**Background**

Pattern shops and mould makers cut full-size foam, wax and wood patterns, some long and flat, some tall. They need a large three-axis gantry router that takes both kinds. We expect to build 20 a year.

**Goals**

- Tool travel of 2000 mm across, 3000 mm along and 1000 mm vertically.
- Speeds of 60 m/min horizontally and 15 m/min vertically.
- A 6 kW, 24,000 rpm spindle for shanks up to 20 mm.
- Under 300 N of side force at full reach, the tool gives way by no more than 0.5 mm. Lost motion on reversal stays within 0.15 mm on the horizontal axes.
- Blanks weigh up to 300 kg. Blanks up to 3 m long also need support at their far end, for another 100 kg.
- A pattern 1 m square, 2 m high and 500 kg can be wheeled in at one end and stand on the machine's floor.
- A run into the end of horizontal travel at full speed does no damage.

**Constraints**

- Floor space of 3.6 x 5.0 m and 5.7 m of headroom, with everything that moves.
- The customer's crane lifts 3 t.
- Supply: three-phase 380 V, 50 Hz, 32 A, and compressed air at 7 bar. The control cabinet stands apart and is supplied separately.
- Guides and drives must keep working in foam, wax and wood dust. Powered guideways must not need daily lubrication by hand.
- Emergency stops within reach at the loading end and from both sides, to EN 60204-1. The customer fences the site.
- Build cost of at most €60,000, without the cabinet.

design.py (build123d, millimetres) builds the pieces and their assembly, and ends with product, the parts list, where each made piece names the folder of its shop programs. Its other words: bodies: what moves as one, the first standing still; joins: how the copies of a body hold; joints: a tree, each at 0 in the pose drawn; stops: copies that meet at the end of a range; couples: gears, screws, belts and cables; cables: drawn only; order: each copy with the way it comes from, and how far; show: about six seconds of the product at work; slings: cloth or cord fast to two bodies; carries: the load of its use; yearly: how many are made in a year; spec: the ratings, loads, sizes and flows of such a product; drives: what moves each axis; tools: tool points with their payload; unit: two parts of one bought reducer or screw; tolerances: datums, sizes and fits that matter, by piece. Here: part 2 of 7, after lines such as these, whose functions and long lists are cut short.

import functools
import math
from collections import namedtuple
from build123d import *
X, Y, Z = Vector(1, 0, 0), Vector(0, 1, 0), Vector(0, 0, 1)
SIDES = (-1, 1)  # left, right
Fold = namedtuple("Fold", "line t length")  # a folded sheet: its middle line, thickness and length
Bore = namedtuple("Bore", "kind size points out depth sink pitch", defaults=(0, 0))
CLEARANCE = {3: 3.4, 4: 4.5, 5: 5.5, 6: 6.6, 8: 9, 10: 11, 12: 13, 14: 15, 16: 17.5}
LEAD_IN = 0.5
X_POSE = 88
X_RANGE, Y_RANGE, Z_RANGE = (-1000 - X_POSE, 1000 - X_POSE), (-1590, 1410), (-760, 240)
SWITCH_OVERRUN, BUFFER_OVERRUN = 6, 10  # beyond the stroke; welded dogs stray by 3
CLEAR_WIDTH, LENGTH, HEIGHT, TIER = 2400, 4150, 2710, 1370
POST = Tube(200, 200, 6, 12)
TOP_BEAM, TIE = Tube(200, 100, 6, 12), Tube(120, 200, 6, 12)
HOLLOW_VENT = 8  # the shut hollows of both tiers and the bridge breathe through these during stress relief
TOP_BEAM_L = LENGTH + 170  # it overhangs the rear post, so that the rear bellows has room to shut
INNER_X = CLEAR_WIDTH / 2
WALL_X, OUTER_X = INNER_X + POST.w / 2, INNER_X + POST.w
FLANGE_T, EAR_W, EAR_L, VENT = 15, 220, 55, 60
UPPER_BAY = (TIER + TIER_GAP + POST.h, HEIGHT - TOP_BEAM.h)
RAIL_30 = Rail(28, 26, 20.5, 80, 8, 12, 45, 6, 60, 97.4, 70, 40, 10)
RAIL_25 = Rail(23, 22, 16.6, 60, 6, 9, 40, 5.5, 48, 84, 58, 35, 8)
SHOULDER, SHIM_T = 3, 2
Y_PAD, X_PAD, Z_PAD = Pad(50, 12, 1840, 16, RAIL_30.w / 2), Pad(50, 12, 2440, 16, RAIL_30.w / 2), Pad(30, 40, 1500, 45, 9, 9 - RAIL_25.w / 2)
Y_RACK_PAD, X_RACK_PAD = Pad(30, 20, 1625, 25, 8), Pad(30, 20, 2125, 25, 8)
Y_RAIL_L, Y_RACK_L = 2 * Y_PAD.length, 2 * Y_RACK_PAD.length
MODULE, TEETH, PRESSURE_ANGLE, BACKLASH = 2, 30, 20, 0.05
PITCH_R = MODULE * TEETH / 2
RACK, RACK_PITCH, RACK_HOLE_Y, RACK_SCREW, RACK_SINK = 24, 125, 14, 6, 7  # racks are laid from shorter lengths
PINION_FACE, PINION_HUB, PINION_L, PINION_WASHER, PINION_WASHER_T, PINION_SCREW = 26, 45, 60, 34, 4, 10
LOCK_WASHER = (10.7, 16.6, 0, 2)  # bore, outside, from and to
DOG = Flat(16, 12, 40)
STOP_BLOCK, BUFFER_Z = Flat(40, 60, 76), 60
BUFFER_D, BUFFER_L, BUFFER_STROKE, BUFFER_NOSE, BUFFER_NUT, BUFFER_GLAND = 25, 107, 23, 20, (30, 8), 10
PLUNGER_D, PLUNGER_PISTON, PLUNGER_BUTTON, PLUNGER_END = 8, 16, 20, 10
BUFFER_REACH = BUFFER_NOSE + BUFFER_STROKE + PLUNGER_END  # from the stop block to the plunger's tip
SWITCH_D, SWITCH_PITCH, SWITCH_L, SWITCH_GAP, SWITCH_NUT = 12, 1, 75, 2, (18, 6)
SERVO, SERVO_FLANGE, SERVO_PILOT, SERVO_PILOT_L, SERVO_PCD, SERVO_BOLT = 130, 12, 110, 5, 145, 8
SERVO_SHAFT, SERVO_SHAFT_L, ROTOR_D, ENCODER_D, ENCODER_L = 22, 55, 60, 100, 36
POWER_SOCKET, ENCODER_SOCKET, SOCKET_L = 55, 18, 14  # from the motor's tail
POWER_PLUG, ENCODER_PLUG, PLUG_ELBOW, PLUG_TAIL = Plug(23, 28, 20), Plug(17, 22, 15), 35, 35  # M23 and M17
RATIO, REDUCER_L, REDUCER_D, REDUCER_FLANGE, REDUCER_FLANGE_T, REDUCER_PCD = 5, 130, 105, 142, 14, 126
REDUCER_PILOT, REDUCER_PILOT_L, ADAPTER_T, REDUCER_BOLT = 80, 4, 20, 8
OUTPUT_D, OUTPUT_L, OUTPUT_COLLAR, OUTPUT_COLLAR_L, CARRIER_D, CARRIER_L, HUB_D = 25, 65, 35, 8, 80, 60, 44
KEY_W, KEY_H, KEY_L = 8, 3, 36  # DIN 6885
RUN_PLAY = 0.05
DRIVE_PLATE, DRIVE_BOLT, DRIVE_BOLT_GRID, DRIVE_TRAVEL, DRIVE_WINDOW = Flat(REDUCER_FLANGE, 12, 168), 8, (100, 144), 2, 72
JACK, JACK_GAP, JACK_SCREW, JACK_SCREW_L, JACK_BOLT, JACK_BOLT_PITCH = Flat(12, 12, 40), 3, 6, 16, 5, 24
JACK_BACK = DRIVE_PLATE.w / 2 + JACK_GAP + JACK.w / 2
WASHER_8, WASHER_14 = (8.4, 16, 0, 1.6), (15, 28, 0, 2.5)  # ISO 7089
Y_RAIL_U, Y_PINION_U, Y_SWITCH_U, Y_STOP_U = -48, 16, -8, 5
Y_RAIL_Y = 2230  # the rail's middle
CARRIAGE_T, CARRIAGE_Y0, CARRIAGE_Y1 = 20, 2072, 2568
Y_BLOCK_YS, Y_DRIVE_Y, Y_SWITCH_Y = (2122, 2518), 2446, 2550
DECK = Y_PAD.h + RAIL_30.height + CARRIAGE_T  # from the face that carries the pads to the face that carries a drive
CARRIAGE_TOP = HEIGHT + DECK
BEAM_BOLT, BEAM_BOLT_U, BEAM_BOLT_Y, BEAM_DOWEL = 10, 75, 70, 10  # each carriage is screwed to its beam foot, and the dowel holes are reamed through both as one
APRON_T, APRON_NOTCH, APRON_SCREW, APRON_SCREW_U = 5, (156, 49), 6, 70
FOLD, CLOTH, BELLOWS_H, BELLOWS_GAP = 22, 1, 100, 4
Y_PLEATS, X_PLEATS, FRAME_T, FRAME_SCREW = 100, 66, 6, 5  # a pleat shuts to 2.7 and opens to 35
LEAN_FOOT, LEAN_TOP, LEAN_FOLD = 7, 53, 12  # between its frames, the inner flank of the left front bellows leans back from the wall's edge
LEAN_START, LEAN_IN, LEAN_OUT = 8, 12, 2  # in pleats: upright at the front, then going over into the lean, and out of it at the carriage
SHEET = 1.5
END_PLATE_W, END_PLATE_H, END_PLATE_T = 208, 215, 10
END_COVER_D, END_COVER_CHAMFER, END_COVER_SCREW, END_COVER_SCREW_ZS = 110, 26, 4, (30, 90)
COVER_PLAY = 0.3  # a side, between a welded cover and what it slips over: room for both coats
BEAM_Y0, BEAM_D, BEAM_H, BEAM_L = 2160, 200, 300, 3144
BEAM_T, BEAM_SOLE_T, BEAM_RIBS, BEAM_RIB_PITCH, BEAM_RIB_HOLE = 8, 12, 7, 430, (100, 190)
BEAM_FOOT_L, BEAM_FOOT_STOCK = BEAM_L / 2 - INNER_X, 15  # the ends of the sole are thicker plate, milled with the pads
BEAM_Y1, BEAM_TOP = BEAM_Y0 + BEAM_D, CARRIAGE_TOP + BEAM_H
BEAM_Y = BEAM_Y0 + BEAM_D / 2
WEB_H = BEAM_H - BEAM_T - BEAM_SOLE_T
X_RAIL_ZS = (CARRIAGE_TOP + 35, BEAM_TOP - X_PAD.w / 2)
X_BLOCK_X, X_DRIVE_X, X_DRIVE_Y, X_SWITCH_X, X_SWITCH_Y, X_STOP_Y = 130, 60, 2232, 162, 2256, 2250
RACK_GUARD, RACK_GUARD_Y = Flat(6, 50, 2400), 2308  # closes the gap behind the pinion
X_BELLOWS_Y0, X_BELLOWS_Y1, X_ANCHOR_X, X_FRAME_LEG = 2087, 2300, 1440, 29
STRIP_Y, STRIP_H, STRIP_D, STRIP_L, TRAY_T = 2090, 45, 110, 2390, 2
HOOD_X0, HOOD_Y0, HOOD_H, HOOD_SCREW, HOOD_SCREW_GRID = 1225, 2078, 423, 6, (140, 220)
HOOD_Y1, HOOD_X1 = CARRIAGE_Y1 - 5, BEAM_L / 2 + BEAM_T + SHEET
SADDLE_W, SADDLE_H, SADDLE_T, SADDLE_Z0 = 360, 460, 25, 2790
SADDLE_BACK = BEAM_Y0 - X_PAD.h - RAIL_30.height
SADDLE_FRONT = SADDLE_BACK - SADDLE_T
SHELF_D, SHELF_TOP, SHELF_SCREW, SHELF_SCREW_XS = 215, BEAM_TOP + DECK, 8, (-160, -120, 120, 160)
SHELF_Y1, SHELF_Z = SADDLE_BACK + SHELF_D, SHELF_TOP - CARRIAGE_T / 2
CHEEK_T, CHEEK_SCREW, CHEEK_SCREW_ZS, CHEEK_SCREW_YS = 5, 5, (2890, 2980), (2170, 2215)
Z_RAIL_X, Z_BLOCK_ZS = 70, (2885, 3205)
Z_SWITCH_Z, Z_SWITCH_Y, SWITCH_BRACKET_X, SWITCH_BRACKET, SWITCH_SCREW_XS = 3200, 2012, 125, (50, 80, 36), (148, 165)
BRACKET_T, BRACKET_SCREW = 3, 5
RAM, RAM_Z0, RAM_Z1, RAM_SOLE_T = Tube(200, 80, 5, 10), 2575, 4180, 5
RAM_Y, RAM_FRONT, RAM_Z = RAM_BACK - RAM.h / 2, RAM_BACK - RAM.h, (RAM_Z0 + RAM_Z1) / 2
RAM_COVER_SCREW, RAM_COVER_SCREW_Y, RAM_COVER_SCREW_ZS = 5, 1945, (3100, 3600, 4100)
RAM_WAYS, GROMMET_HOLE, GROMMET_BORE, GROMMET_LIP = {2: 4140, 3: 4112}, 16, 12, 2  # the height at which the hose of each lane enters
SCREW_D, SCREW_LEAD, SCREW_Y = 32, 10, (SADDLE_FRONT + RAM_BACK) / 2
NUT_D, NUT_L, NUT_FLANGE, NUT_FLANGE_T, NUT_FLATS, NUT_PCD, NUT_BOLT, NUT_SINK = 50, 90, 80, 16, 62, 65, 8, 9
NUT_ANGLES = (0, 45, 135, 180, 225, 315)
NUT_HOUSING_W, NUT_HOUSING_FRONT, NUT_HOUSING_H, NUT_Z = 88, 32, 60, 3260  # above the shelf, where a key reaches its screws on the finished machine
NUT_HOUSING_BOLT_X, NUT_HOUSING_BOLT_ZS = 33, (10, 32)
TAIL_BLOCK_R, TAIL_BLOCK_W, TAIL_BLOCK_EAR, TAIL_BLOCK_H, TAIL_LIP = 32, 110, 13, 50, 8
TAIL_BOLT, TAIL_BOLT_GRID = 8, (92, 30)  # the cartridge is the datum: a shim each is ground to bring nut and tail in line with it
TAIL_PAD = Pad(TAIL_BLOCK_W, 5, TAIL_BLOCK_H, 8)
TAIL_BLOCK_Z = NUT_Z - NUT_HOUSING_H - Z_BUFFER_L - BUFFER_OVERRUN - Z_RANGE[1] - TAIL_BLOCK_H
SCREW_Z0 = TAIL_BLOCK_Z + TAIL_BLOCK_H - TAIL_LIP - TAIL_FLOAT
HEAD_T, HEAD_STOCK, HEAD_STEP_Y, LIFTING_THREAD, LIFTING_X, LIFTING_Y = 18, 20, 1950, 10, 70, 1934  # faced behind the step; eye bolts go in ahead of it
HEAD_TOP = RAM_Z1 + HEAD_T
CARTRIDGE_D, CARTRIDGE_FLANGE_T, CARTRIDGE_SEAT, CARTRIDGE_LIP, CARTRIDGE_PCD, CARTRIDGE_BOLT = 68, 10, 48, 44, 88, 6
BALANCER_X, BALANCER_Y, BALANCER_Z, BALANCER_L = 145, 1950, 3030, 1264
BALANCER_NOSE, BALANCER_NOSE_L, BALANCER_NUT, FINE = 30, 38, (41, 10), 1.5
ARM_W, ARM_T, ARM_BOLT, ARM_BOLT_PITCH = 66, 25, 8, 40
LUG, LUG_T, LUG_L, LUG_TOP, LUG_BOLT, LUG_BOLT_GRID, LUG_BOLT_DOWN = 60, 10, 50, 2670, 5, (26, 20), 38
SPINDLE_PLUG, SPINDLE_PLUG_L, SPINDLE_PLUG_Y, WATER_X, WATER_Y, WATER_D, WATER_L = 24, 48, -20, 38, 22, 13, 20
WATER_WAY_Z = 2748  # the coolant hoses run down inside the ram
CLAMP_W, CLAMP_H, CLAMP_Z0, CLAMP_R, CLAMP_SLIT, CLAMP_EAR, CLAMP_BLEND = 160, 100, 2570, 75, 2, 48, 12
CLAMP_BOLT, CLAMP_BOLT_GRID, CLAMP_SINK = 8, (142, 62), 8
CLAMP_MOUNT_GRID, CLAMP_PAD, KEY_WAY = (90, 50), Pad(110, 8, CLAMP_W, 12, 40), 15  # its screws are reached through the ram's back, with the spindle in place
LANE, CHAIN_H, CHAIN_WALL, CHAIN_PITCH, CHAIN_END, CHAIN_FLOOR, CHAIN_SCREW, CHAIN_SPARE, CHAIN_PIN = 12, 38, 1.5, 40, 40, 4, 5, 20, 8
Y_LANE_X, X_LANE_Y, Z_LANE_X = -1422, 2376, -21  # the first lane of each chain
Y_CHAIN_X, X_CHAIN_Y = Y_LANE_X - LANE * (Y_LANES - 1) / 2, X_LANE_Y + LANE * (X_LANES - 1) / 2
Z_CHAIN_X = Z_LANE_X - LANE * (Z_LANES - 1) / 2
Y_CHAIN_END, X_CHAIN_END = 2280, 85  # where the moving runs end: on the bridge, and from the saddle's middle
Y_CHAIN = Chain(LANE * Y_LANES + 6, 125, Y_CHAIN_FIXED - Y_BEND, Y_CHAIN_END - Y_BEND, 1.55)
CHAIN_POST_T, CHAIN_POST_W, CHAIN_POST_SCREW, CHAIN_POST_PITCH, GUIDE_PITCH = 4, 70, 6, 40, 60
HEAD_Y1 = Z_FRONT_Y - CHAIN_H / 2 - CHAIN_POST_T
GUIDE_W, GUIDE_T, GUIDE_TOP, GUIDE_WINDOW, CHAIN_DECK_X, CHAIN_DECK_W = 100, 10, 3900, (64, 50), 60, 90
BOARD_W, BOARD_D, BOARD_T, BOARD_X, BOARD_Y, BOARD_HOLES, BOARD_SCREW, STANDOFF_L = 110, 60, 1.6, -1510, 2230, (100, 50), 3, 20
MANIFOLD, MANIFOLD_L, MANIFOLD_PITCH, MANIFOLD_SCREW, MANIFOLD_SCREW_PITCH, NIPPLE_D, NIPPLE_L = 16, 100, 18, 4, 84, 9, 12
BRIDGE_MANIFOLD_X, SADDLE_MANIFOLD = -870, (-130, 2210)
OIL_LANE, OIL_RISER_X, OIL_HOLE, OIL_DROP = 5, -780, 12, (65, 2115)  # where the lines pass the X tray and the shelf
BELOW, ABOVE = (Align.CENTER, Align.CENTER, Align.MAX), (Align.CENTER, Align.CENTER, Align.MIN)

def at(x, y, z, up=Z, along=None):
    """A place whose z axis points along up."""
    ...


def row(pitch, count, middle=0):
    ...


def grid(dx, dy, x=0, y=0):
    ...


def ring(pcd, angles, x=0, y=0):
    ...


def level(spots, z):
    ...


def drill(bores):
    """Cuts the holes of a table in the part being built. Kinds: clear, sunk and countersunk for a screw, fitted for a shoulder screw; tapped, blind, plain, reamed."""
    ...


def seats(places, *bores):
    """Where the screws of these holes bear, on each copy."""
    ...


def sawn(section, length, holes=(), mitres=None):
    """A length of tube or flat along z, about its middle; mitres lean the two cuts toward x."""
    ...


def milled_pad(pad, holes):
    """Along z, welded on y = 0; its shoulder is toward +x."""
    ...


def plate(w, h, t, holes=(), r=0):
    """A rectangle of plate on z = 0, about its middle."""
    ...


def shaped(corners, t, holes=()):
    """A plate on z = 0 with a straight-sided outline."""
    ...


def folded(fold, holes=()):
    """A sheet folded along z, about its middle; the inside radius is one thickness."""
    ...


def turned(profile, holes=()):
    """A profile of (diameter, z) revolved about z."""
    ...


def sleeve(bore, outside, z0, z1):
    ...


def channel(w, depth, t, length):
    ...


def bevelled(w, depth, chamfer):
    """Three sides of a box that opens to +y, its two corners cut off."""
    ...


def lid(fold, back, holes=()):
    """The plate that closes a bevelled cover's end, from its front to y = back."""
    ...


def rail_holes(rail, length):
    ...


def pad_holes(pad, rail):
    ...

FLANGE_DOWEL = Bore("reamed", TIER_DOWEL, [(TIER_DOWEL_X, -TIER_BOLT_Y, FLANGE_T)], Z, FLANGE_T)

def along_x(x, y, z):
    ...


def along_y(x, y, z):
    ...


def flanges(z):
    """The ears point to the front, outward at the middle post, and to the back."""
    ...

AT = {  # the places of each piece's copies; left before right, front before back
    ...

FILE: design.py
    "Tier dowel": [p * Pos(0, 0, -FLANGE_T) for p in seats(flanges(TIER - FLANGE_T), FLANGE_DOWEL)],
}


# ======== Servos, reducers, racks and pinions (bought)
CORNERS, CROSS = (45, 135, 225, 315), (0, 90, 180, 270)
SERVO_BOLTS = Bore("clear", SERVO_BOLT, level(ring(SERVO_PCD, CORNERS), SERVO_FLANGE), Z, SERVO_FLANGE)
REDUCER_BOLTS = Bore("clear", REDUCER_BOLT, level(ring(REDUCER_PCD, CROSS), REDUCER_FLANGE_T), Z, REDUCER_FLANGE_T)
ADAPTER_HOLES = Bore("tapped", SERVO_BOLT, level(ring(SERVO_PCD, CORNERS), REDUCER_L), Z, ADAPTER_T)
OUTPUT_HOLE = Bore("tapped", PINION_SCREW, [(0, 0, -OUTPUT_L)], -Z, 24)
PINION_Z = -OUTPUT_COLLAR_L - PINION_L  # its lower face, from the reducer's flange


def servo_sockets(length):
    return [at(SERVO / 2, 0, length - back, X) for back in (POWER_SOCKET, ENCODER_SOCKET)]


def servo(length):
    """Flange on z = 0, body above it, the power and encoder sockets toward +x."""
    with BuildPart() as motor:
        with BuildSketch():
            RectangleRounded(SERVO, SERVO, 10)
        extrude(amount=SERVO_FLANGE)
        with BuildSketch():
            RegularPolygon(SERVO / 2, 8, major_radius=False, rotation=22.5)
        extrude(amount=length - ENCODER_L)
        Cylinder(ENCODER_D / 2, length, align=ABOVE)
        fillet(motor.edges().group_by(Axis.Z)[-1], 4)
        Cylinder(SERVO_PILOT / 2, SERVO_PILOT_L, align=BELOW)
        for socket, plug in zip(servo_sockets(length), (POWER_PLUG, ENCODER_PLUG)):
            with Locations(socket):
                Box(plug.d, plug.d, SERVO - ENCODER_D, align=BELOW)
                Cylinder(plug.thread / 2, SOCKET_L, align=ABOVE)
        with Locations((0, 0, -SERVO_PILOT_L)):
            Cylinder(SERVO_SHAFT / 2 + RUN_PLAY, length - 5, align=ABOVE, mode=Mode.SUBTRACT)
        with Locations((0, 0, 2 * SERVO_FLANGE)):
            Cylinder(ROTOR_D / 2 + 0.5, length - ENCODER_L - 3 * SERVO_FLANGE, align=ABOVE, mode=Mode.SUBTRACT)
        drill([SERVO_BOLTS])
    return motor.part


def keyed_shaft(d, z0, z1, key_z0, key_l, play=0):
    with BuildPart() as shaft:
        with Locations((0, 0, z0)):
            Cylinder(d / 2, z1 - z0, align=ABOVE)
        with Locations((d / 2, 0, key_z0)):
            Box(2 * (KEY_H + play), KEY_W, key_l, align=ABOVE)
    return shaft.part


def rotor(length):
    with BuildPart() as part:
        add(keyed_shaft(SERVO_SHAFT, -SERVO_SHAFT_L, length - 12, 3 - SERVO_SHAFT_L, KEY_L))
        with Locations((0, 0, 2 * SERVO_FLANGE + RUN_PLAY)):
            Cylinder(ROTOR_D / 2, length - ENCODER_L - 3 * SERVO_FLANGE - 2 * RUN_PLAY, align=ABOVE)
    return part.part


def angled_plug(size):
    """On its socket along z; the cable leaves along +x."""
    with BuildPart() as plug:
        with Locations((0, 0, 2)):
            Cylinder(size.d / 2, PLUG_ELBOW + size.tail_d / 2, align=ABOVE)
        fillet(plug.edges().group_by(Axis.Z)[-1], 1.5)
        with Locations(at(0, 0, PLUG_ELBOW, X)):
            Cylinder(size.tail_d / 2, PLUG_TAIL, align=ABOVE)
        Cylinder(size.thread / 2, SOCKET_L, align=ABOVE, mode=Mode.SUBTRACT)
    return plug.part


def make_reducer_housing():
    with BuildPart() as housing:
        add(turned([(0, -REDUCER_PILOT_L), (REDUCER_PILOT - 1, -REDUCER_PILOT_L), (REDUCER_PILOT, LEAD_IN - REDUCER_PILOT_L), (REDUCER_PILOT, 0), (REDUCER_FLANGE, 0),
                    (REDUCER_FLANGE, REDUCER_FLANGE_T), (REDUCER_D, REDUCER_FLANGE_T), (REDUCER_D, REDUCER_L), (0, REDUCER_L)], [REDUCER_BOLTS]))
        with BuildSketch(Plane.XY.offset(REDUCER_L)):
            RectangleRounded(SERVO, SERVO, 10)
            with Locations(*ring(REDUCER_PCD, CROSS)):  # the key reaches the flange screws through these
                Circle(5, mode=Mode.SUBTRACT)
        extrude(amount=-ADAPTER_T)
        add(turned([(0, -REDUCER_PILOT_L), (OUTPUT_COLLAR + 2 * RUN_PLAY, -REDUCER_PILOT_L), (OUTPUT_COLLAR + 2 * RUN_PLAY, ADAPTER_T), (CARRIER_D + 1, ADAPTER_T),
                    (CARRIER_D + 1, CARRIER_L + RUN_PLAY), (HUB_D + 2 * RUN_PLAY, CARRIER_L + RUN_PLAY), (HUB_D + 2 * RUN_PLAY, REDUCER_L - SERVO_PILOT_L - 1),
                    (SERVO_PILOT, REDUCER_L - SERVO_PILOT_L - 1), (SERVO_PILOT, REDUCER_L), (0, REDUCER_L)]), mode=Mode.SUBTRACT)
        drill([ADAPTER_HOLES])
    return housing.part


def make_reducer_output():
    """Planet carrier and keyed output shaft."""
    with BuildPart() as output:
        add(keyed_shaft(OUTPUT_D, -OUTPUT_L, 0, 3 - OUTPUT_L, KEY_L))
        add(turned([(0, -OUTPUT_COLLAR_L), (OUTPUT_COLLAR, -OUTPUT_COLLAR_L), (OUTPUT_COLLAR, ADAPTER_T + RUN_PLAY), (CARRIER_D, ADAPTER_T + RUN_PLAY), (CARRIER_D, CARRIER_L), (0, CARRIER_L)]))
        drill([OUTPUT_HOLE])
    return output.part


def make_reducer_input():
    """The sun gear's hub, which takes the motor shaft."""
    with BuildPart() as hub:
        with Locations((0, 0, CARRIER_L + 0.5)):
            Cylinder(HUB_D / 2, REDUCER_L - CARRIER_L - 12, align=ABOVE)
        add(keyed_shaft(SERVO_SHAFT, REDUCER_L - SERVO_SHAFT_L, REDUCER_L, REDUCER_L - SERVO_SHAFT_L, SERVO_SHAFT_L, 0.3), mode=Mode.SUBTRACT)
    return hub.part


def make_pinion():
    base = PITCH_R * math.cos(math.radians(PRESSURE_ANGLE))

    def flank(r):  # half a tooth's angle at radius r
        involute = lambda a: math.tan(a) - a
        return (math.pi * MODULE / 4 - BACKLASH / 2) / PITCH_R + involute(math.radians(PRESSURE_ANGLE)) - involute(math.acos(min(base / r, 1)))

    radii = (PITCH_R - 1.25 * MODULE, PITCH_R, PITCH_R + MODULE)
    with BuildPart() as pinion:
        with BuildSketch():
            with BuildLine():
                for k in range(TEETH):
                    up, down, after = ([(r * math.cos(a + s * flank(r)), r * math.sin(a + s * flank(r))) for r in radii]
                                       for a, s in ((math.tau * k / TEETH, -1), (math.tau * k / TEETH, 1), (math.tau * (k + 1) / TEETH, -1)))
                    ThreePointArc(*up)
                    Line(up[2], down[2])
                    ThreePointArc(*down[::-1])
                    Line(down[0], after[0])
            make_face()
        extrude(amount=PINION_FACE)
        Cylinder(PINION_HUB / 2, PINION_L, align=ABOVE)
        add(keyed_shaft(OUTPUT_D, 0, PINION_L, 0, PINION_L, 0.3), mode=Mode.SUBTRACT)
    return pinion.part


def make_pinion_washer():
    return turned(sleeve(CLEARANCE[PINION_SCREW], PINION_WASHER, 0, PINION_WASHER_T))


def rack_holes(length):
    return Bore("sunk", RACK_SCREW, [(x, -RACK_HOLE_Y, RACK) for x in row(RACK_PITCH, length // RACK_PITCH)], Z, RACK, RACK_SINK)


def rack_pad_holes(pad):
    return [Bore("tapped", RACK_SCREW, [(0, pad.h, z) for z in row(RACK_PITCH, pad.length // RACK_PITCH)], Y, pad.h)]


def rack(length):
    """Along x on z = 0, pitch line on y = 0, teeth toward +y, a gap at the middle."""
    pitch, slope = math.pi * MODULE, math.tan(math.radians(PRESSURE_ANGLE))
    count = 2 * int(length / 2 / pitch - 1) + 1
    gap = [(s * (pitch / 4 + slope * y), y) for s, y in ((1, MODULE), (1, -1.25 * MODULE), (-1, -1.25 * MODULE), (-1, MODULE))]
    teeth = [(middle + x, y) for middle in row(pitch, count)[::-1] for x, y in gap]
    half = length / 2
    return shaped([(-half, MODULE - RACK), (half, MODULE - RACK), (half, MODULE), *teeth, (-half, MODULE)], RACK, [rack_holes(length)])


DRIVE_PLATE_HOLES = [Bore("reamed", REDUCER_PILOT, [(0, 0, DRIVE_PLATE.h)], Z, DRIVE_PLATE.h), Bore("tapped", REDUCER_BOLT, level(ring(REDUCER_PCD, CROSS), DRIVE_PLATE.h), Z, DRIVE_PLATE.h)]
JACK_HOLES = [Bore("clear", JACK_BOLT, [(0, JACK.h / 2, z) for z in row(JACK_BOLT_PITCH, 2)], Y, JACK.h), Bore("tapped", JACK_SCREW, [(-JACK.w / 2, 0, 0)], -X, JACK.w)]


def make_drive_plate():
    """The rack lies toward +x."""
    with BuildPart() as part:
        add(plate(DRIVE_PLATE.w, DRIVE_PLATE.length, DRIVE_PLATE.h, DRIVE_PLATE_HOLES, 5))
        with BuildSketch():
            with Locations(*grid(*DRIVE_BOLT_GRID)):
                SlotCenterToCenter(2 * DRIVE_TRAVEL, CLEARANCE[DRIVE_BOLT])
        extrude(amount=DRIVE_PLATE.h, mode=Mode.SUBTRACT)
    return part.part


def make_jack_block():
    return sawn(JACK, JACK.length, JACK_HOLES)


def drive_seat(x, y, toward):
    """The holes of a carriage plate for a pinion, its drive plate and the jack block; the rack lies toward."""
    def spots(points):
        return [tuple(Vector(x, y, CARRIAGE_T) + toward * across + Z.cross(toward) * along) for across, along in points]

    return [Bore("plain", DRIVE_WINDOW, spots([(0, 0)]), Z, CARRIAGE_T), Bore("tapped", DRIVE_BOLT, spots(grid(*DRIVE_BOLT_GRID)), Z, CARRIAGE_T),
            Bore("blind", JACK_BOLT, spots((-JACK_BACK, along) for along in row(JACK_BOLT_PITCH, 2)), Z, 10)]


def make_limit_switch():
    """Inductive, M12 x 1: its face on z = 0."""
    return turned([(0, 0), (SWITCH_D - 1, 0), (SWITCH_D, 0.5), (SWITCH_D, SWITCH_L), (SWITCH_D - 4, SWITCH_L + 1), (SWITCH_D - 5, SWITCH_L + 8), (0, SWITCH_L + 8)])


def make_limit_dog():
    return sawn(DOG, DOG.length)


STOP_BLOCK_HOLES = [Bore("tapped", BUFFER_D, [(0, STOP_BLOCK.h / 2, BUFFER_Z - STOP_BLOCK.length / 2)], Y, STOP_BLOCK.h, pitch=FINE)]


def make_stop_block():
    return sawn(STOP_BLOCK, STOP_BLOCK.length, STOP_BLOCK_HOLES)


def make_buffer():
    """The shock absorber's body, from its stop block's face; its oil ways and return spring aren't drawn."""
    tail, gland, rod, bore = BUFFER_NOSE - BUFFER_L, BUFFER_NOSE - BUFFER_GLAND, PLUNGER_D + 2 * RUN_PLAY, PLUNGER_PISTON + 2 * RUN_PLAY
    floor = gland - PLUNGER_END - BUFFER_STROKE
    return turned([(0, tail), (BUFFER_D - 2, tail), (BUFFER_D, tail + 1), (BUFFER_D, BUFFER_NOSE), (rod, BUFFER_NOSE), (rod, gland), (bore, gland), (bore, floor), (0, floor)])


def make_buffer_plunger():
    gland, button = BUFFER_NOSE - BUFFER_GLAND, BUFFER_REACH - PLUNGER_END
    return turned([(0, gland - PLUNGER_END), (PLUNGER_PISTON, gland - PLUNGER_END), (PLUNGER_PISTON, gland), (PLUNGER_D, gland), (PLUNGER_D, button), (PLUNGER_BUTTON, button),
                   (PLUNGER_BUTTON, BUFFER_REACH - 1), (PLUNGER_BUTTON - 2, BUFFER_REACH), (0, BUFFER_REACH)])


def bellows(path, length, pleats, lean=None):
    """Pleated cloth along z, about its middle. path(inset) gives its section so far inside the crests; lean may push that out of square."""
    with BuildPart() as part:
        for k in range(2 * pleats + 1):
            inset = FOLD - CLOTH if k % 2 else 0
            outside, inside = (lean(path(d), d, k / 2) if lean else path(d) for d in (inset, inset + CLOTH))
            with BuildSketch(Plane.XY.offset(length * (k / (2 * pleats) - 0.5))):
                Polygon(*outside, *inside[::-1], align=None)
        loft(ruled=True)
    return part.part


# ======== Y axis: a rail and a rack on each wall, a driven carriage on each
Y_PAD_HOLES, Y_RACK_PAD_HOLES = pad_holes(Y_PAD, RAIL_30), rack_pad_holes(Y_RACK_PAD)
Y_RACK_Y = Y_DRIVE_Y + sum(Y_RANGE) / 2
CARRIAGE_L, CARRIAGE_Y = CARRIAGE_Y1 - CARRIAGE_Y0, (CARRIAGE_Y0 + CARRIAGE_Y1) / 2
Y_FRAME_SPOTS = [(s * (POST.w - FOLD) / 2, BELLOWS_H - FOLD / 2) for s in SIDES]  # from the wall's top
Y_FRAME_HOLES = Bore("tapped", FRAME_SCREW, level(Y_FRAME_SPOTS, FRAME_T), Z, FRAME_T)
FRONT_BELLOWS = (FRAME_T, CARRIAGE_Y0 - APRON_T - FRAME_T)
REAR_BELLOWS = (CARRIAGE_Y1 + APRON_T + FRAME_T, TOP_BEAM_L - FRAME_T)
APRON_FRAME_SCREWS = Bore("clear", FRAME_SCREW, level(Y_FRAME_SPOTS, 0), -Z, APRON_T)
APRON_SCREWS = Bore("clear", APRON_SCREW, [(s * APRON_SCREW_U / 2, DECK - CARRIAGE_T / 2, APRON_T) for s in SIDES], Z, APRON_T)
APRON_HOLES = [APRON_FRAME_SCREWS, APRON_SCREWS]
END_PLATE_FRAME_SCREWS = Bore("clear", FRAME_SCREW, [(x, y + TOP_BEAM.h - END_PLATE_H / 2, END_PLATE_T) for x, y in Y_FRAME_SPOTS], Z, END_PLATE_T)
END_PLATE_HOLES = [END_PLATE_FRAME_SCREWS] + [
    Bore("blind", END_COVER_SCREW, [(s * END_PLATE_W / 2, z - END_PLATE_H / 2, END_PLATE_T / 2) for z in END_COVER_SCREW_ZS], X * s, 10) for s in SIDES]
END_COVER = Fold(bevelled(END_PLATE_W + 2 * COVER_PLAY + SHEET, END_COVER_D - SHEET / 2, END_COVER_CHAMFER), SHEET, END_PLATE_H)
END_COVER_HOLES = [Bore("clear", END_COVER_SCREW, [(s * (END_PLATE_W / 2 + COVER_PLAY + SHEET), -END_PLATE_T / 2, z - END_PLATE_H / 2) for z in END_COVER_SCREW_ZS], X * s, SHEET) for s in SIDES]


def carriage_holes(s):
    """For the carriage on side s: the guide blocks' screws, the bridge's screws, then the rest."""
    return [
        Bore("sunk", RAIL_30.screw, [p for y in Y_BLOCK_YS for p in level(grid(RAIL_30.holes, RAIL_30.holes, s * Y_RAIL_U, y - CARRIAGE_Y), CARRIAGE_T)], Z, CARRIAGE_T, 9),
        Bore("sunk", BEAM_BOLT, level(grid(2 * BEAM_BOLT_U, 2 * BEAM_BOLT_Y, 0, BEAM_Y - CARRIAGE_Y), 0), -Z, CARRIAGE_T, 11),
        Bore("reamed", BEAM_DOWEL, [(0, BEAM_Y + k * BEAM_BOLT_Y - CARRIAGE_Y, CARRIAGE_T) for k in SIDES], Z, CARRIAGE_T),
        Bore("tapped", SWITCH_D, [(s * Y_SWITCH_U, Y_SWITCH_Y - CARRIAGE_Y, CARRIAGE_T)], Z, CARRIAGE_T, pitch=SWITCH_PITCH),
        *drive_seat(s * Y_PINION_U, Y_DRIVE_Y - CARRIAGE_Y, X * s),
        *[Bore("blind", APRON_SCREW, [(i * APRON_SCREW_U / 2, k * CARRIAGE_L / 2, CARRIAGE_T / 2) for i in SIDES], Y * k, 13) for k in SIDES]]


def make_y_rail_pad():
    return milled_pad(Y_PAD, Y_PAD_HOLES)


def make_y_rack_pad():
    return milled_pad(Y_RACK_PAD, Y_RACK_PAD_HOLES)


def make_left_carriage():
    return plate(POST.w, CARRIAGE_L, CARRIAGE_T, carriage_holes(-1))


def make_right_carriage():
    return plate(POST.w, CARRIAGE_L, CARRIAGE_T, carriage_holes(1))


def arch(w, h):
    return [(-w / 2, BELLOWS_GAP), (-w / 2, h), (w / 2, h), (w / 2, BELLOWS_GAP)]


def y_bellows_path(inset):
    return arch(POST.w - 2 * inset, BELLOWS_H - inset)


def make_carriage_apron():
    return shaped(y_bellows_path(0) + arch(*APRON_NOTCH)[::-1], APRON_T, APRON_HOLES)


def make_y_bellows_frame():
    return shaped(y_bellows_path(0) + y_bellows_path(FOLD)[::-1], FRAME_T, [Y_FRAME_HOLES])


def leaning_flank(section, inset, pleat):
    """The flank toward -x leans back at this pleat; its folds are shallower there, and clear the rail."""
    share = max(0, min(1, (pleat - LEAN_START) / LEAN_IN, (Y_PLEATS - pleat) / LEAN_OUT))
    slope, flatter = (LEAN_TOP - LEAN_FOOT) / (BELLOWS_H - BELLOWS_GAP), (FOLD - LEAN_FOLD) * (inset > CLOTH)
    return [(x + share * (x < 0) * (LEAN_FOOT + slope * (y - BELLOWS_GAP) - flatter), y) for x, y in section]


def make_left_front_bellows():
    return bellows(y_bellows_path, FRONT_BELLOWS[1] - FRONT_BELLOWS[0], Y_PLEATS, leaning_flank)


def make_right_front_bellows():
    return bellows(y_bellows_path, FRONT_BELLOWS[1] - FRONT_BELLOWS[0], Y_PLEATS)


def make_rear_bellows():
    return bellows(y_bellows_path, REAR_BELLOWS[1] - REAR_BELLOWS[0], Y_PLEATS)


def make_wall_end_plate():
    return plate(END_PLATE_W, END_PLATE_H, END_PLATE_T, END_PLATE_HOLES)


def make_end_cover():
    return folded(END_COVER, END_COVER_HOLES)


def make_end_cover_lid():
    return lid(END_COVER, -END_PLATE_T)


def facing(x, y, z, way):
    """An upright plate whose z axis points along way, and its y axis up."""
    return at(x, y, z, way, Z.cross(way))


def meshed(rack_place, x, y, z):
    """The place of a reducer's output over a rack, turned so that its pinion's teeth lie in the gaps."""
    along = (rack_place.inverse() * Pos(x, y, z)).position.X
    return Pos(x, y, z) * Rot(0, 0, rack_place.orientation.Z - 90 - math.degrees(along / PITCH_R))


def plugs(motor, length, way):
    return [Plane((motor * socket).position, x_dir=way, z_dir=Plane(motor).x_dir).location for socket in servo_sockets(length)]


WALL_ENDS = [(s, y, Y * k) for s in SIDES for y, k in ((0, -1), (TOP_BEAM_L, 1))]
CARRIAGE_ENDS = [(s, y, Y * k) for s in SIDES for y, k in ((CARRIAGE_Y0, -1), (CARRIAGE_Y1, 1))]
Y_STOP_REACH = APRON_T + BUFFER_OVERRUN + BUFFER_REACH + STOP_BLOCK.h / 2
AT |= {
    "Y rail pad": [facing(s * (WALL_X + Y_RAIL_U), y, HEIGHT, Y * s) for s in SIDES for y in row(Y_PAD.length, 2, Y_RAIL_Y)],
    "Y rack pad": [facing(s * (WALL_X + Y_PINION_U + PITCH_R + RACK_HOLE_Y), y, HEIGHT, Y * -s) for s in SIDES for y in row(Y_RACK_PAD.length, 2, Y_RACK_Y)],
    "Y rail": [along_y(s * (WALL_X + Y_RAIL_U), Y_RAIL_Y, HEIGHT + Y_PAD.h) for s in SIDES],
    "Y block": [along_y(s * (WALL_X + Y_RAIL_U), y, HEIGHT + Y_PAD.h) for s in SIDES for y in Y_BLOCK_YS],
    "Y rack": [at(s * (WALL_X + Y_PINION_U + PITCH_R), Y_RACK_Y, HEIGHT + Y_RACK_PAD.h, Z, Y * s) for s in SIDES],
    "Y dog": [along_y(s * (WALL_X + Y_SWITCH_U), Y_SWITCH_Y + end + k * (SWITCH_OVERRUN + DOG.length / 2), HEIGHT + DOG.h / 2) for s in SIDES for end, k in zip(Y_RANGE, SIDES)],
    "Y stop block": [at(s * (WALL_X + Y_STOP_U), y + end + way.Y * Y_STOP_REACH, HEIGHT + STOP_BLOCK.length / 2, Z, X * -way.Y) for (s, y, way), end in zip(CARRIAGE_ENDS, 2 * Y_RANGE)],
    "Left carriage": [at(-WALL_X, CARRIAGE_Y, CARRIAGE_TOP - CARRIAGE_T)],
    "Right carriage": [at(WALL_X, CARRIAGE_Y, CARRIAGE_TOP - CARRIAGE_T)],
    "Carriage apron": [facing(s * WALL_X, y, HEIGHT, way) for s, y, way in CARRIAGE_ENDS],
    "Wall end plate": [facing(s * WALL_X, y, UPPER_BAY[1] + END_PLATE_H / 2, way) for s, y, way in WALL_ENDS],
    "End cover": [at(s * WALL_X, y, UPPER_BAY[1] + END_PLATE_H / 2, Z, X * -way.Y) for s, y, way in WALL_ENDS],
    "Wall bellows frame": [facing(s * WALL_X, y, HEIGHT, -way) for s, y, way in WALL_ENDS],
    "Carriage bellows frame": [facing(s * WALL_X, y + way.Y * APRON_T, HEIGHT, way) for s, y, way in CARRIAGE_ENDS],
    "Left front bellows": [along_y(-WALL_X, sum(FRONT_BELLOWS) / 2, HEIGHT)],
    "Right front bellows": [along_y(WALL_X, sum(FRONT_BELLOWS) / 2, HEIGHT)],
    "Rear bellows": [along_y(s * WALL_X, sum(REAR_BELLOWS) / 2, HEIGHT) for s in SIDES],
}
CARRIAGES = list(zip(SIDES, AT["Left carriage"] + AT["Right carriage"]))
AT |= {
    "Y rail screw": seats(AT["Y rail"], rail_holes(RAIL_30, Y_RAIL_L)),
    "Y rack screw": seats(AT["Y rack"], rack_holes(Y_RACK_L)),
    "Y buffer": seats(AT["Y stop block"], *STOP_BLOCK_HOLES),
    "Y block screw": [p for s, c in CARRIAGES for p in seats([c], carriage_holes(s)[0])],
    "Beam screw": [p for s, c in CARRIAGES for p in seats([c], carriage_holes(s)[1])],
    "Beam dowel": [p * Pos(0, 0, -CARRIAGE_T) for s, c in CARRIAGES for p in seats([c], carriage_holes(s)[2])],
    "Apron screw": seats(AT["Carriage apron"], APRON_SCREWS),
    "Apron frame screw": seats(AT["Carriage apron"], APRON_FRAME_SCREWS),
    "Wall frame screw": seats(AT["Wall end plate"], END_PLATE_FRAME_SCREWS),
    "End cover lid": [c * Pos(0, 0, z) for c in AT["End cover"] for z in (-END_PLATE_H / 2, END_PLATE_H / 2 - SHEET)],
    "End cover screw": seats(AT["End cover"], *END_COVER_HOLES),
}

# ======== Bridge: a ribbed box of plate with the X rails on its front and the rack on top
X_PAD_HOLES, X_RACK_PAD_HOLES = pad_holes(X_PAD, RAIL_30), rack_pad_holes(X_RACK_PAD)


def chain_end_spots(chain):
    return [(s * (chain.w / 2 - 15), CHAIN_END / 2) for s in SIDES]


BEAM_FOOT_X = INNER_X + BEAM_FOOT_L / 2
BEAM_FOOT_HOLES = [  # as the left one lies; the right one is turned round
    Bore("tapped", BEAM_BOLT, level(grid(2 * BEAM_BOLT_U, 2 * BEAM_BOLT_Y, BEAM_FOOT_X - WALL_X), 0), -Z, BEAM_SOLE_T),
    Bore("reamed", BEAM_DOWEL, [(BEAM_FOOT_X - WALL_X, k * BEAM_BOLT_Y, 0) for k in SIDES], -Z, BEAM_SOLE_T),
    Bore("tapped", CHAIN_SCREW, [(BEAM_FOOT_X + Y_CHAIN_X + x, Y_CHAIN_END + y - BEAM_Y, 0) for x, y in chain_end_spots(Y_CHAIN)], -Z, BEAM_SOLE_T)]
BEAM_TOP_HOLES = [Bore("tapped", BOARD_SCREW, level(grid(*BOARD_HOLES, BOARD_X, BOARD_Y - BEAM_Y), BEAM_T), Z, BEAM_T)]
BEAM_CAP_HOLES = [Bore("tapped", HOOD_SCREW, level(grid(*HOOD_SCREW_GRID), BEAM_T), Z, BEAM_T)]
BEAM_CAP_VENT = Bore("plain", HOLLOW_VENT, [(0, 0, BEAM_T)], Z, BEAM_T)  # the hood covers it
STRIP = Fold([(TRAY_T / 2, -STRIP_H), (TRAY_T / 2, -TRAY_T / 2), (STRIP_D, -TRAY_T / 2)], TRAY_T, STRIP_L)
HOOD = channel(HOOD_Y1 - HOOD_Y0, HOOD_H, SHEET, HOOD_X1 - HOOD_X0)
HOOD_Y = (HOOD_Y0 + HOOD_Y1) / 2
HOOD_END_HOLES = [Bore("clear", HOOD_SCREW, level(grid(*HOOD_SCREW_GRID, BEAM_Y - HOOD_Y, BEAM_H / 2), SHEET), Z, SHEET)]
HOOD_WALL_W = HOOD_Y1 - SHEET - BEAM_Y1 - 2
# The X bellows, its frames, anchors and cheeks are drawn from the beam's upper front edge: x backward, y up.
X_FRONT, X_BACK, X_BOTTOM = X_BELLOWS_Y0 - BEAM_Y0, X_BELLOWS_Y1 - BEAM_Y0, BELLOWS_GAP - BEAM_H
X_FRAME_SPOTS = [(X_FRONT + X_FRAME_LEG - 8, -BEAM_H / 2), (X_FRONT + 2 * FOLD, BELLOWS_H - FOLD / 2), (X_BACK - FOLD / 2, BELLOWS_H - FOLD / 2)]
X_FRAME_HOLES = Bore("tapped", FRAME_SCREW, level(X_FRAME_SPOTS, FRAME_T), Z, FRAME_T)
ANCHOR_HOLES = [Bore("clear", FRAME_SCREW, level(X_FRAME_SPOTS, CHEEK_T), Z, CHEEK_T)]
SADDLE_EDGE = SADDLE_W / 2 + CHEEK_T
LEFT_BELLOWS = (FRAME_T - X_ANCHOR_X, X_POSE - SADDLE_EDGE - FRAME_T)
RIGHT_BELLOWS = (X_POSE + SADDLE_EDGE + FRAME_T, X_ANCHOR_X - FRAME_T)


def make_beam_sole():
    return plate(CLEAR_WIDTH, BEAM_D, BEAM_SOLE_T)


def make_beam_foot():
    return plate(BEAM_FOOT_L, BEAM_D, BEAM_SOLE_T, BEAM_FOOT_HOLES)


def make_beam_top():
    return plate(BEAM_L, BEAM_D, BEAM_T, BEAM_TOP_HOLES)


def make_beam_web():
    return plate(BEAM_L, WEB_H, BEAM_T)


def make_beam_rib():
    with BuildPart() as rib:
        with BuildSketch() as outline:
            Rectangle(BEAM_D - 2 * BEAM_T, WEB_H)
            chamfer(outline.vertices(), 15)  # room for the long seams
            SlotOverall(*BEAM_RIB_HOLE[::-1], rotation=90, mode=Mode.SUBTRACT)
        extrude(amount=BEAM_T)
    return rib.part


def make_beam_cap():
    return plate(BEAM_D, BEAM_H, BEAM_T, [*BEAM_CAP_HOLES, BEAM_CAP_VENT])


def make_x_rail_pad():
    return milled_pad(X_PAD, X_PAD_HOLES)


def make_x_rack_pad():
    return milled_pad(X_RACK_PAD, X_RACK_PAD_HOLES)


def make_rack_guard():
    return sawn(RACK_GUARD, RACK_GUARD.length)


def make_bridge_strip():
    return folded(STRIP)


def x_bellows_path(inset, leg=None):
    front = X_FRONT + (leg or inset)
    return [(front, X_BOTTOM), (front, BELLOWS_H - inset), (X_BACK - inset, BELLOWS_H - inset), (X_BACK - inset, BELLOWS_GAP)]


def make_left_bellows():
    return bellows(x_bellows_path, LEFT_BELLOWS[1] - LEFT_BELLOWS[0], X_PLEATS)


def make_right_bellows():
    return bellows(x_bellows_path, RIGHT_BELLOWS[1] - RIGHT_BELLOWS[0], X_PLEATS)


def make_x_bellows_frame():
    return shaped(x_bellows_path(0) + x_bellows_path(FOLD, X_FRAME_LEG)[::-1], FRAME_T, [X_FRAME_HOLES])


def make_bellows_anchor():
    return shaped([*x_bellows_path(0)[:3], (X_BACK, 0), (0, 0), (0, X_BOTTOM)], CHEEK_T, ANCHOR_HOLES)


def make_hood():
    return folded(HOOD)


def make_hood_end():
    with BuildPart() as end:
        with BuildSketch() as outline:
            Rectangle(HOOD_Y1 - HOOD_Y0 - 2 * SHEET, HOOD_H - SHEET, align=(Align.CENTER, Align.MIN))
            fillet(outline.vertices().group_by(Axis.Y)[-1], 2 * SHEET)
        extrude(amount=SHEET)
        drill(HOOD_END_HOLES)
    return end.part


def make_hood_wall():
    return plate(HOOD_WALL_W, BEAM_H, SHEET)


def across(x, t=0, s=1):
    """A plate of thickness t that lies on the s side of x, drawn from the beam's upper front edge."""
    return along_x(x - t * (s < 0), BEAM_Y0, BEAM_TOP)


def from_side(place, bore, t, s):
    """The seats of a plate's screws on the face that looks to side s."""
    return [p if s > 0 else p * at(0, 0, -t, -Z) for p in seats([place], bore)]


WEB_Z = CARRIAGE_TOP + BEAM_SOLE_T + WEB_H / 2
X_RACK_Y = X_DRIVE_Y - PITCH_R
AT |= {
    "Beam sole": [at(0, BEAM_Y, CARRIAGE_TOP)],
    "Beam foot": [at(s * BEAM_FOOT_X, BEAM_Y, CARRIAGE_TOP, Z, X * -s) for s in SIDES],
    "Beam top": [at(0, BEAM_Y, BEAM_TOP - BEAM_T)],
    "Beam web": [along_y(0, y, WEB_Z) for y in (BEAM_Y0, BEAM_Y1 - BEAM_T)],
    "Beam rib": [along_x(x - BEAM_T / 2, BEAM_Y, WEB_Z) for x in row(BEAM_RIB_PITCH, BEAM_RIBS)],
    "Beam cap": [facing(s * BEAM_L / 2, BEAM_Y, CARRIAGE_TOP + BEAM_H / 2, X * s) for s in SIDES],
    "X rail pad": [at(0, BEAM_Y0, z, -X, -Z) for z in X_RAIL_ZS],
    "X rail": [at(0, BEAM_Y0 - X_PAD.h, z, X, Z) for z in X_RAIL_ZS],
    "X block": [at(X_POSE + s * X_BLOCK_X, BEAM_Y0 - X_PAD.h, z, X, Z) for s in SIDES for z in X_RAIL_ZS],
    "X rack pad": [facing(X_DRIVE_X, X_RACK_Y - RACK_HOLE_Y, BEAM_TOP, -X)],
    "X rack": [at(X_DRIVE_X, X_RACK_Y, BEAM_TOP + X_RACK_PAD.h)],
    "X dog": [along_x(X_POSE + X_SWITCH_X + end + s * (SWITCH_OVERRUN + DOG.length / 2), X_SWITCH_Y, BEAM_TOP + DOG.h / 2) for end, s in zip(X_RANGE, SIDES)],
    "X stop block": [at(X_POSE + end + s * (SADDLE_EDGE + BUFFER_OVERRUN + BUFFER_REACH + STOP_BLOCK.h / 2), X_STOP_Y, BEAM_TOP + STOP_BLOCK.length / 2, Z, Y * s) for end, s in zip(X_RANGE, SIDES)],
    "Rack guard": [along_x(0, RACK_GUARD_Y, BEAM_TOP + RACK_GUARD.h / 2)],
    "Bridge strip": [along_x(0, STRIP_Y, CARRIAGE_TOP)],
    "Bellows anchor": [across(s * X_ANCHOR_X, CHEEK_T, s) for s in SIDES],
    "Anchor bellows frame": [across(s * X_ANCHOR_X, FRAME_T, -s) for s in SIDES],
    "Saddle bellows frame": [across(X_POSE + s * SADDLE_EDGE, FRAME_T, s) for s in SIDES],
    "Left bellows": [across(sum(LEFT_BELLOWS) / 2)],
    "Right bellows": [across(sum(RIGHT_BELLOWS) / 2)],
    "Hood": [along_x(s * (HOOD_X0 + HOOD_X1) / 2, HOOD_Y, CARRIAGE_TOP) for s in SIDES],
    "Hood end": [along_x(s * (HOOD_X1 - SHEET / 2) - SHEET / 2, HOOD_Y, CARRIAGE_TOP) for s in SIDES],
    "Hood wall": [facing(s * HOOD_X0, HOOD_Y1 - SHEET - HOOD_WALL_W / 2, CARRIAGE_TOP + BEAM_H / 2, X * s) for s in SIDES],
}
AT |= {
    "X rail screw": seats(AT["X rail"], rail_holes(RAIL_30, X_PAD.length)),
    "X rack screw": seats(AT["X rack"], rack_holes(X_RACK_PAD.length)),
    "X buffer": seats(AT["X stop block"], *STOP_BLOCK_HOLES),
    "Anchor frame screw": [p for s, a in zip(SIDES, AT["Bellows anchor"]) for p in from_side(a, ANCHOR_HOLES[0], CHEEK_T, s)],
    "Hood screw": [p for s, a in zip(SIDES, AT["Hood end"]) for p in from_side(a, HOOD_END_HOLES[0], SHEET, s)],
}
# The three rack drives: left Y, right Y, X. Each plate's x axis looks at its rack, each reducer's at its motor's sockets.
DRIVES = [at(s * (WALL_X + Y_PINION_U), Y_DRIVE_Y, CARRIAGE_TOP, Z, X * s) for s in SIDES] + [at(X_POSE + X_DRIVE_X, X_DRIVE_Y, SHELF_TOP, Z, -Y)]
AT |= {
    "Drive plate": DRIVES,
    "Drive washer": [d * Pos(x, y, DRIVE_PLATE.h) for d in DRIVES for x, y in grid(*DRIVE_BOLT_GRID)],
    "Jack block": [d * facing(-JACK_BACK, 0, JACK.h / 2, -Y) for d in DRIVES],
    "Jack screw": [d * at(-DRIVE_PLATE.w / 2 - JACK_SCREW_L, 0, JACK.h / 2, -X) for d in DRIVES],
    "Reducer housing": [d * Pos(0, 0, DRIVE_PLATE.h) * Rot(0, 0, turn) for d, turn in zip(DRIVES, (0, 0, 180))],
    **{f"{axis} buffer plunger": AT[f"{axis} buffer"] for axis in "YX"},
    **{f"{axis} buffer nut": [p * at(0, 0, -STOP_BLOCK.h, -Z) for p in AT[f"{axis} buffer"]] for axis in "YX"},
}
MOTORS = [p * Pos(0, 0, REDUCER_L) for p in AT["Reducer housing"]]
AT["Reducer output"] = [meshed(r, *p.position) for r, p in zip(AT["Y rack"] + AT["X rack"], AT["Reducer housing"])]
PINIONS = [p * Pos(0, 0, PINION_Z) for p in AT["Reducer output"]]
AT |= {
    "Reducer input": AT["Reducer housing"],
    "Drive plate screw": [p * Pos(0, 0, WASHER_8[3]) for p in AT["Drive washer"]],
    "Jack block screw": seats(AT["Jack block"], JACK_HOLES[0]),
    "Reducer screw": seats(AT["Reducer housing"], REDUCER_BOLTS),
    "Y pinion": PINIONS[:2], "X pinion": PINIONS[2:],
    "Pinion washer": [p * at(0, 0, 0, -Z) for p in PINIONS],
    "Lock washer": [p * at(0, 0, -PINION_WASHER_T, -Z) for p in PINIONS],
    "Pinion screw": [p * at(0, 0, -PINION_WASHER_T - LOCK_WASHER[3], -Z) for p in PINIONS],
    "Y servo": MOTORS[:2], "Y rotor": MOTORS[:2], "X servo": MOTORS[2:], "X rotor": MOTORS[2:],
    "Servo screw": seats(MOTORS, SERVO_BOLTS),
}


# ======== Saddle: an upright plate on the X blocks, and a shelf over the beam for its drive
SADDLE_Z, SHELF_Y, ARM_Z = SADDLE_Z0 + SADDLE_H / 2, SADDLE_BACK + SHELF_D / 2, BALANCER_Z - ARM_T / 2
NUT_HOUSING_Z0, NUT_HOUSING_BACK = NUT_Z - NUT_HOUSING_H, SADDLE_FRONT - SHIM_T - SCREW_Y
NUT_SHIM_H = SADDLE_Z0 + SADDLE_H - NUT_HOUSING_Z0


def on_saddle(spots, z):
    return [(x, height - SADDLE_Z, z) for x, height in spots]


X_BLOCK_SCREWS = Bore("sunk", RAIL_30.screw, on_saddle([p for s in SIDES for z in X_RAIL_ZS for p in grid(RAIL_30.holes, RAIL_30.holes, s * X_BLOCK_X, z)], SADDLE_T), Z, SADDLE_T, 9)
Z_BLOCK_SCREWS = Bore("sunk", RAIL_25.screw, on_saddle([p for s in SIDES for z in Z_BLOCK_ZS for p in grid(RAIL_25.holes, RAIL_25.holes, s * Z_RAIL_X, z)], 0), -Z, SADDLE_T, 7)
SHELF_SCREWS = Bore("sunk", SHELF_SCREW, on_saddle([(x, SHELF_Z) for x in SHELF_SCREW_XS], SADDLE_T), Z, SADDLE_T, 9)
NUT_HOUSING_SCREWS = Bore("sunk", NUT_BOLT, on_saddle([(s * NUT_HOUSING_BOLT_X, NUT_HOUSING_Z0 + z) for s in SIDES for z in NUT_HOUSING_BOLT_ZS], 0), -Z, SADDLE_T, 9)
ARM_SCREWS = Bore("sunk", ARM_BOLT, on_saddle([(x, ARM_Z) for s in SIDES for x in row(ARM_BOLT_PITCH, 2, s * BALANCER_X)], 0), -Z, SADDLE_T, 9)
SADDLE_HOLES = [X_BLOCK_SCREWS, SHELF_SCREWS, Z_BLOCK_SCREWS, NUT_HOUSING_SCREWS, ARM_SCREWS,
                Bore("blind", BRACKET_SCREW, on_saddle([(x, Z_SWITCH_Z) for x in SWITCH_SCREW_XS], SADDLE_T), Z, 10),
                *[Bore("blind", CHEEK_SCREW, on_saddle([(s * SADDLE_W / 2, z) for z in CHEEK_SCREW_ZS], SADDLE_T / 2), X * s, 13) for s in SIDES]]
SHELF_HOLES = [Bore("tapped", SWITCH_D, [(X_SWITCH_X, X_SWITCH_Y - SHELF_Y, CARRIAGE_T)], Z, CARRIAGE_T, pitch=SWITCH_PITCH),
               *drive_seat(X_DRIVE_X, X_DRIVE_Y - SHELF_Y, -Y),
               Bore("blind", SHELF_SCREW, [(x, -SHELF_D / 2, CARRIAGE_T / 2) for x in SHELF_SCREW_XS], -Y, 17),
               Bore("blind", CHAIN_POST_SCREW, [(x, SHELF_D / 2, CARRIAGE_T / 2) for middle in (Z_CHAIN_X, CHAIN_DECK_X) for x in row(GUIDE_PITCH, 2, middle)], Y, 12),
               *[Bore("blind", CHEEK_SCREW, [(s * SADDLE_W / 2, y - SHELF_Y, CARRIAGE_T / 2) for y in CHEEK_SCREW_YS], X * s, 13) for s in SIDES],
               Bore("blind", MANIFOLD_SCREW, [(SADDLE_MANIFOLD[0], y - SHELF_Y, CARRIAGE_T) for y in row(MANIFOLD_SCREW_PITCH, 2, SADDLE_MANIFOLD[1])], Z, 11),
               Bore("plain", OIL_HOLE, [(s * OIL_DROP[0], OIL_DROP[1] - SHELF_Y, CARRIAGE_T) for s in SIDES], Z, CARRIAGE_T)]
CHEEK_SPOTS = [(SADDLE_BACK - SADDLE_T / 2 - BEAM_Y0, z - BEAM_TOP) for z in CHEEK_SCREW_ZS] + [(y - BEAM_Y0, SHELF_Z - BEAM_TOP) for y in CHEEK_SCREW_YS]
ARM_L = SADDLE_FRONT - BALANCER_Y
ARM_HOLES = [Bore("plain", BALANCER_NOSE + 0.5, [(0, 0, ARM_T)], Z, ARM_T), Bore("blind", ARM_BOLT, [(x, ARM_L, ARM_T / 2) for x in row(ARM_BOLT_PITCH, 2)], Y, 17)]
NUT_HOUSING_HOLES = [Bore("reamed", NUT_D, [(0, 0, NUT_HOUSING_H)], Z, NUT_HOUSING_H),
                     Bore("blind", NUT_BOLT, level(ring(NUT_PCD, NUT_ANGLES), NUT_HOUSING_H), Z, 16),
                     Bore("blind", NUT_BOLT, [(s * NUT_HOUSING_BOLT_X, NUT_HOUSING_BACK, z) for s in SIDES for z in NUT_HOUSING_BOLT_ZS], Y, 17)]
SWITCH_FOLD = Fold([(SWITCH_BRACKET[0], -BRACKET_T / 2), (BRACKET_T / 2, -BRACKET_T / 2), (BRACKET_T / 2, -SWITCH_BRACKET[1])], BRACKET_T, SWITCH_BRACKET[2])
SWITCH_BRACKET_HOLES = [Bore("clear", BRACKET_SCREW, [(x - SWITCH_BRACKET_X, -BRACKET_T, 0) for x in SWITCH_SCREW_XS], -Y, BRACKET_T),
                        Bore("clear", SWITCH_D, [(BRACKET_T, Z_SWITCH_Y - SADDLE_FRONT, 0)], X, BRACKET_T)]


def cheek_holes(s):
    """Countersunk from the outside, on side s."""
    return [Bore("countersunk", CHEEK_SCREW, level(CHEEK_SPOTS, CHEEK_T * (s > 0)), Z * s, CHEEK_T), Bore("clear", FRAME_SCREW, level(X_FRAME_SPOTS[1:], CHEEK_T), Z, CHEEK_T)]


def cheek(s):
    front, rails, over, lip = SADDLE_FRONT - BEAM_Y0, X_FRONT + X_FRAME_LEG, APRON_NOTCH[1], X_BACK - FOLD - 4
    return shaped([(front, X_BOTTOM), (front, BELLOWS_H), (X_BACK, BELLOWS_H), (X_BACK, BELLOWS_GAP), (lip, BELLOWS_GAP), (lip, over), (rails, over), (rails, X_BOTTOM)], CHEEK_T, cheek_holes(s))


def make_left_cheek():
    return cheek(-1)


def make_right_cheek():
    return cheek(1)


def make_saddle_plate():
    return plate(SADDLE_W, SADDLE_H, SADDLE_T, SADDLE_HOLES)


def make_saddle_shelf():
    return plate(SADDLE_W, SHELF_D, CARRIAGE_T, SHELF_HOLES)


def make_balancer_arm():
    with BuildPart() as arm:
        with BuildSketch() as outline:
            with Locations((0, ARM_L)):
                Rectangle(ARM_W, ARM_L + ARM_W / 2, align=(Align.CENTER, Align.MAX))
            fillet(outline.vertices().group_by(Axis.Y)[0], 5)
        extrude(amount=ARM_T)
        drill(ARM_HOLES)
    return arm.part


def make_nut_housing():
    with BuildPart() as housing:
        with Locations((0, (NUT_HOUSING_BACK - NUT_HOUSING_FRONT) / 2, 0)):
            Box(NUT_HOUSING_W, NUT_HOUSING_BACK + NUT_HOUSING_FRONT, NUT_HOUSING_H, align=ABOVE)
        drill(NUT_HOUSING_HOLES)
        chamfer(housing.faces().sort_by(Axis.Z)[-1].inner_wires().sort_by(SortBy.LENGTH)[-1].edges(), LEAD_IN)
    return housing.part


def make_nut_shim():
    spots = [(s * NUT_HOUSING_BOLT_X, z - NUT_SHIM_H / 2) for s in SIDES for z in NUT_HOUSING_BOLT_ZS]
    return plate(NUT_HOUSING_W, NUT_SHIM_H, SHIM_T, [Bore("clear", NUT_BOLT, level(spots, SHIM_T), Z, SHIM_T)])


def make_switch_bracket():
    return folded(SWITCH_FOLD, SWITCH_BRACKET_HOLES)


# ======== Ram: a tube that carries its own rails, screw, motor and the spindle
RAM_L, Z_RAIL_Z, CLAMP_Z = RAM_Z1 - RAM_Z0, RAM_Z0 + Z_PAD.length / 2, CLAMP_Z0 + CLAMP_H / 2
SCREW_SHOULDER = HEAD_TOP - CARTRIDGE_SEAT
SCREW_L = SCREW_SHOULDER - SCREW_Z0
CLAMP_PAD_Z = CLAMP_Z0 + CLAMP_H - CLAMP_PAD.edge
CLAMP_MOUNT_SPOTS = grid(*CLAMP_MOUNT_GRID, 0, CLAMP_Z)
LUG_SPOTS = grid(*LUG_BOLT_GRID, 0, LUG_BOLT_DOWN)  # along the lug, and down from its top
TAIL_Z = TAIL_BLOCK_Z + TAIL_BLOCK_H / 2
Z_PAD_HOLES = pad_holes(Z_PAD, RAIL_25)
RAM_HOLES = [
    Bore("clear", CLAMP_BOLT, [(x, -RAM.h / 2, z - RAM_Z) for x, z in CLAMP_MOUNT_SPOTS], -Y, RAM.wall),
    Bore("tapped", TAIL_BOLT, [(x, RAM.h / 2, z) for x, z in grid(*TAIL_BOLT_GRID, 0, TAIL_Z - RAM_Z)], Y, RAM.wall),
    Bore("plain", GROMMET_HOLE, [(Z_LANE_X - LANE * lane, RAM.h / 2, z - RAM_Z) for lane, z in RAM_WAYS.items()], Y, RAM.wall),
    Bore("plain", GROMMET_HOLE, [(s * WATER_X, -RAM.h / 2, WATER_WAY_Z - RAM_Z) for s in SIDES], -Y, RAM.wall),
    Bore("plain", KEY_WAY, [(x, RAM.h / 2, z - RAM_Z) for x, z in CLAMP_MOUNT_SPOTS], Y, RAM.wall),
    *[Bore("tapped", LUG_BOLT, [(s * RAM.w / 2, BALANCER_Y + y - RAM_Y, LUG_TOP - z - RAM_Z) for y, z in LUG_SPOTS], X * s, RAM.wall) for s in SIDES],
    *[Bore("tapped", RAM_COVER_SCREW, [(s * RAM.w / 2, RAM_COVER_SCREW_Y - RAM_Y, z - RAM_Z) for z in RAM_COVER_SCREW_ZS], X * s, RAM.wall) for s in SIDES]]
BACKING_HOLES = [Bore("clear", CLAMP_BOLT, [(z - CLAMP_PAD_Z, CLAMP_PAD.h, x) for x, z in CLAMP_MOUNT_SPOTS], Y, CLAMP_PAD.h)]
TAIL_PAD_HOLES = [Bore("tapped", TAIL_BOLT, [(x, TAIL_PAD.h, z) for x, z in grid(*TAIL_BOLT_GRID)], Y, TAIL_PAD.h)]
HEAD_HOLES = [Bore("reamed", CARTRIDGE_D, [(0, 0, HEAD_T)], Z, HEAD_T),
              Bore("tapped", LIFTING_THREAD, [(s * LIFTING_X, LIFTING_Y - SCREW_Y, HEAD_STOCK) for s in SIDES], Z, HEAD_STOCK),
              Bore("tapped", CARTRIDGE_BOLT, level(ring(CARTRIDGE_PCD, CROSS), HEAD_T), Z, HEAD_T),
              Bore("tapped", SERVO_BOLT, level(ring(SERVO_PCD, CORNERS), HEAD_T), Z, HEAD_T),
              Bore("blind", CHAIN_POST_SCREW, [(x, HEAD_Y1 - SCREW_Y, HEAD_T / 2) for x in row(CHAIN_POST_PITCH, 2, Z_CHAIN_X)], Y, 12)]
CARTRIDGE_HOLES = [Bore("clear", CARTRIDGE_BOLT, level(ring(CARTRIDGE_PCD, CROSS), CARTRIDGE_FLANGE_T), Z, CARTRIDGE_FLANGE_T)]
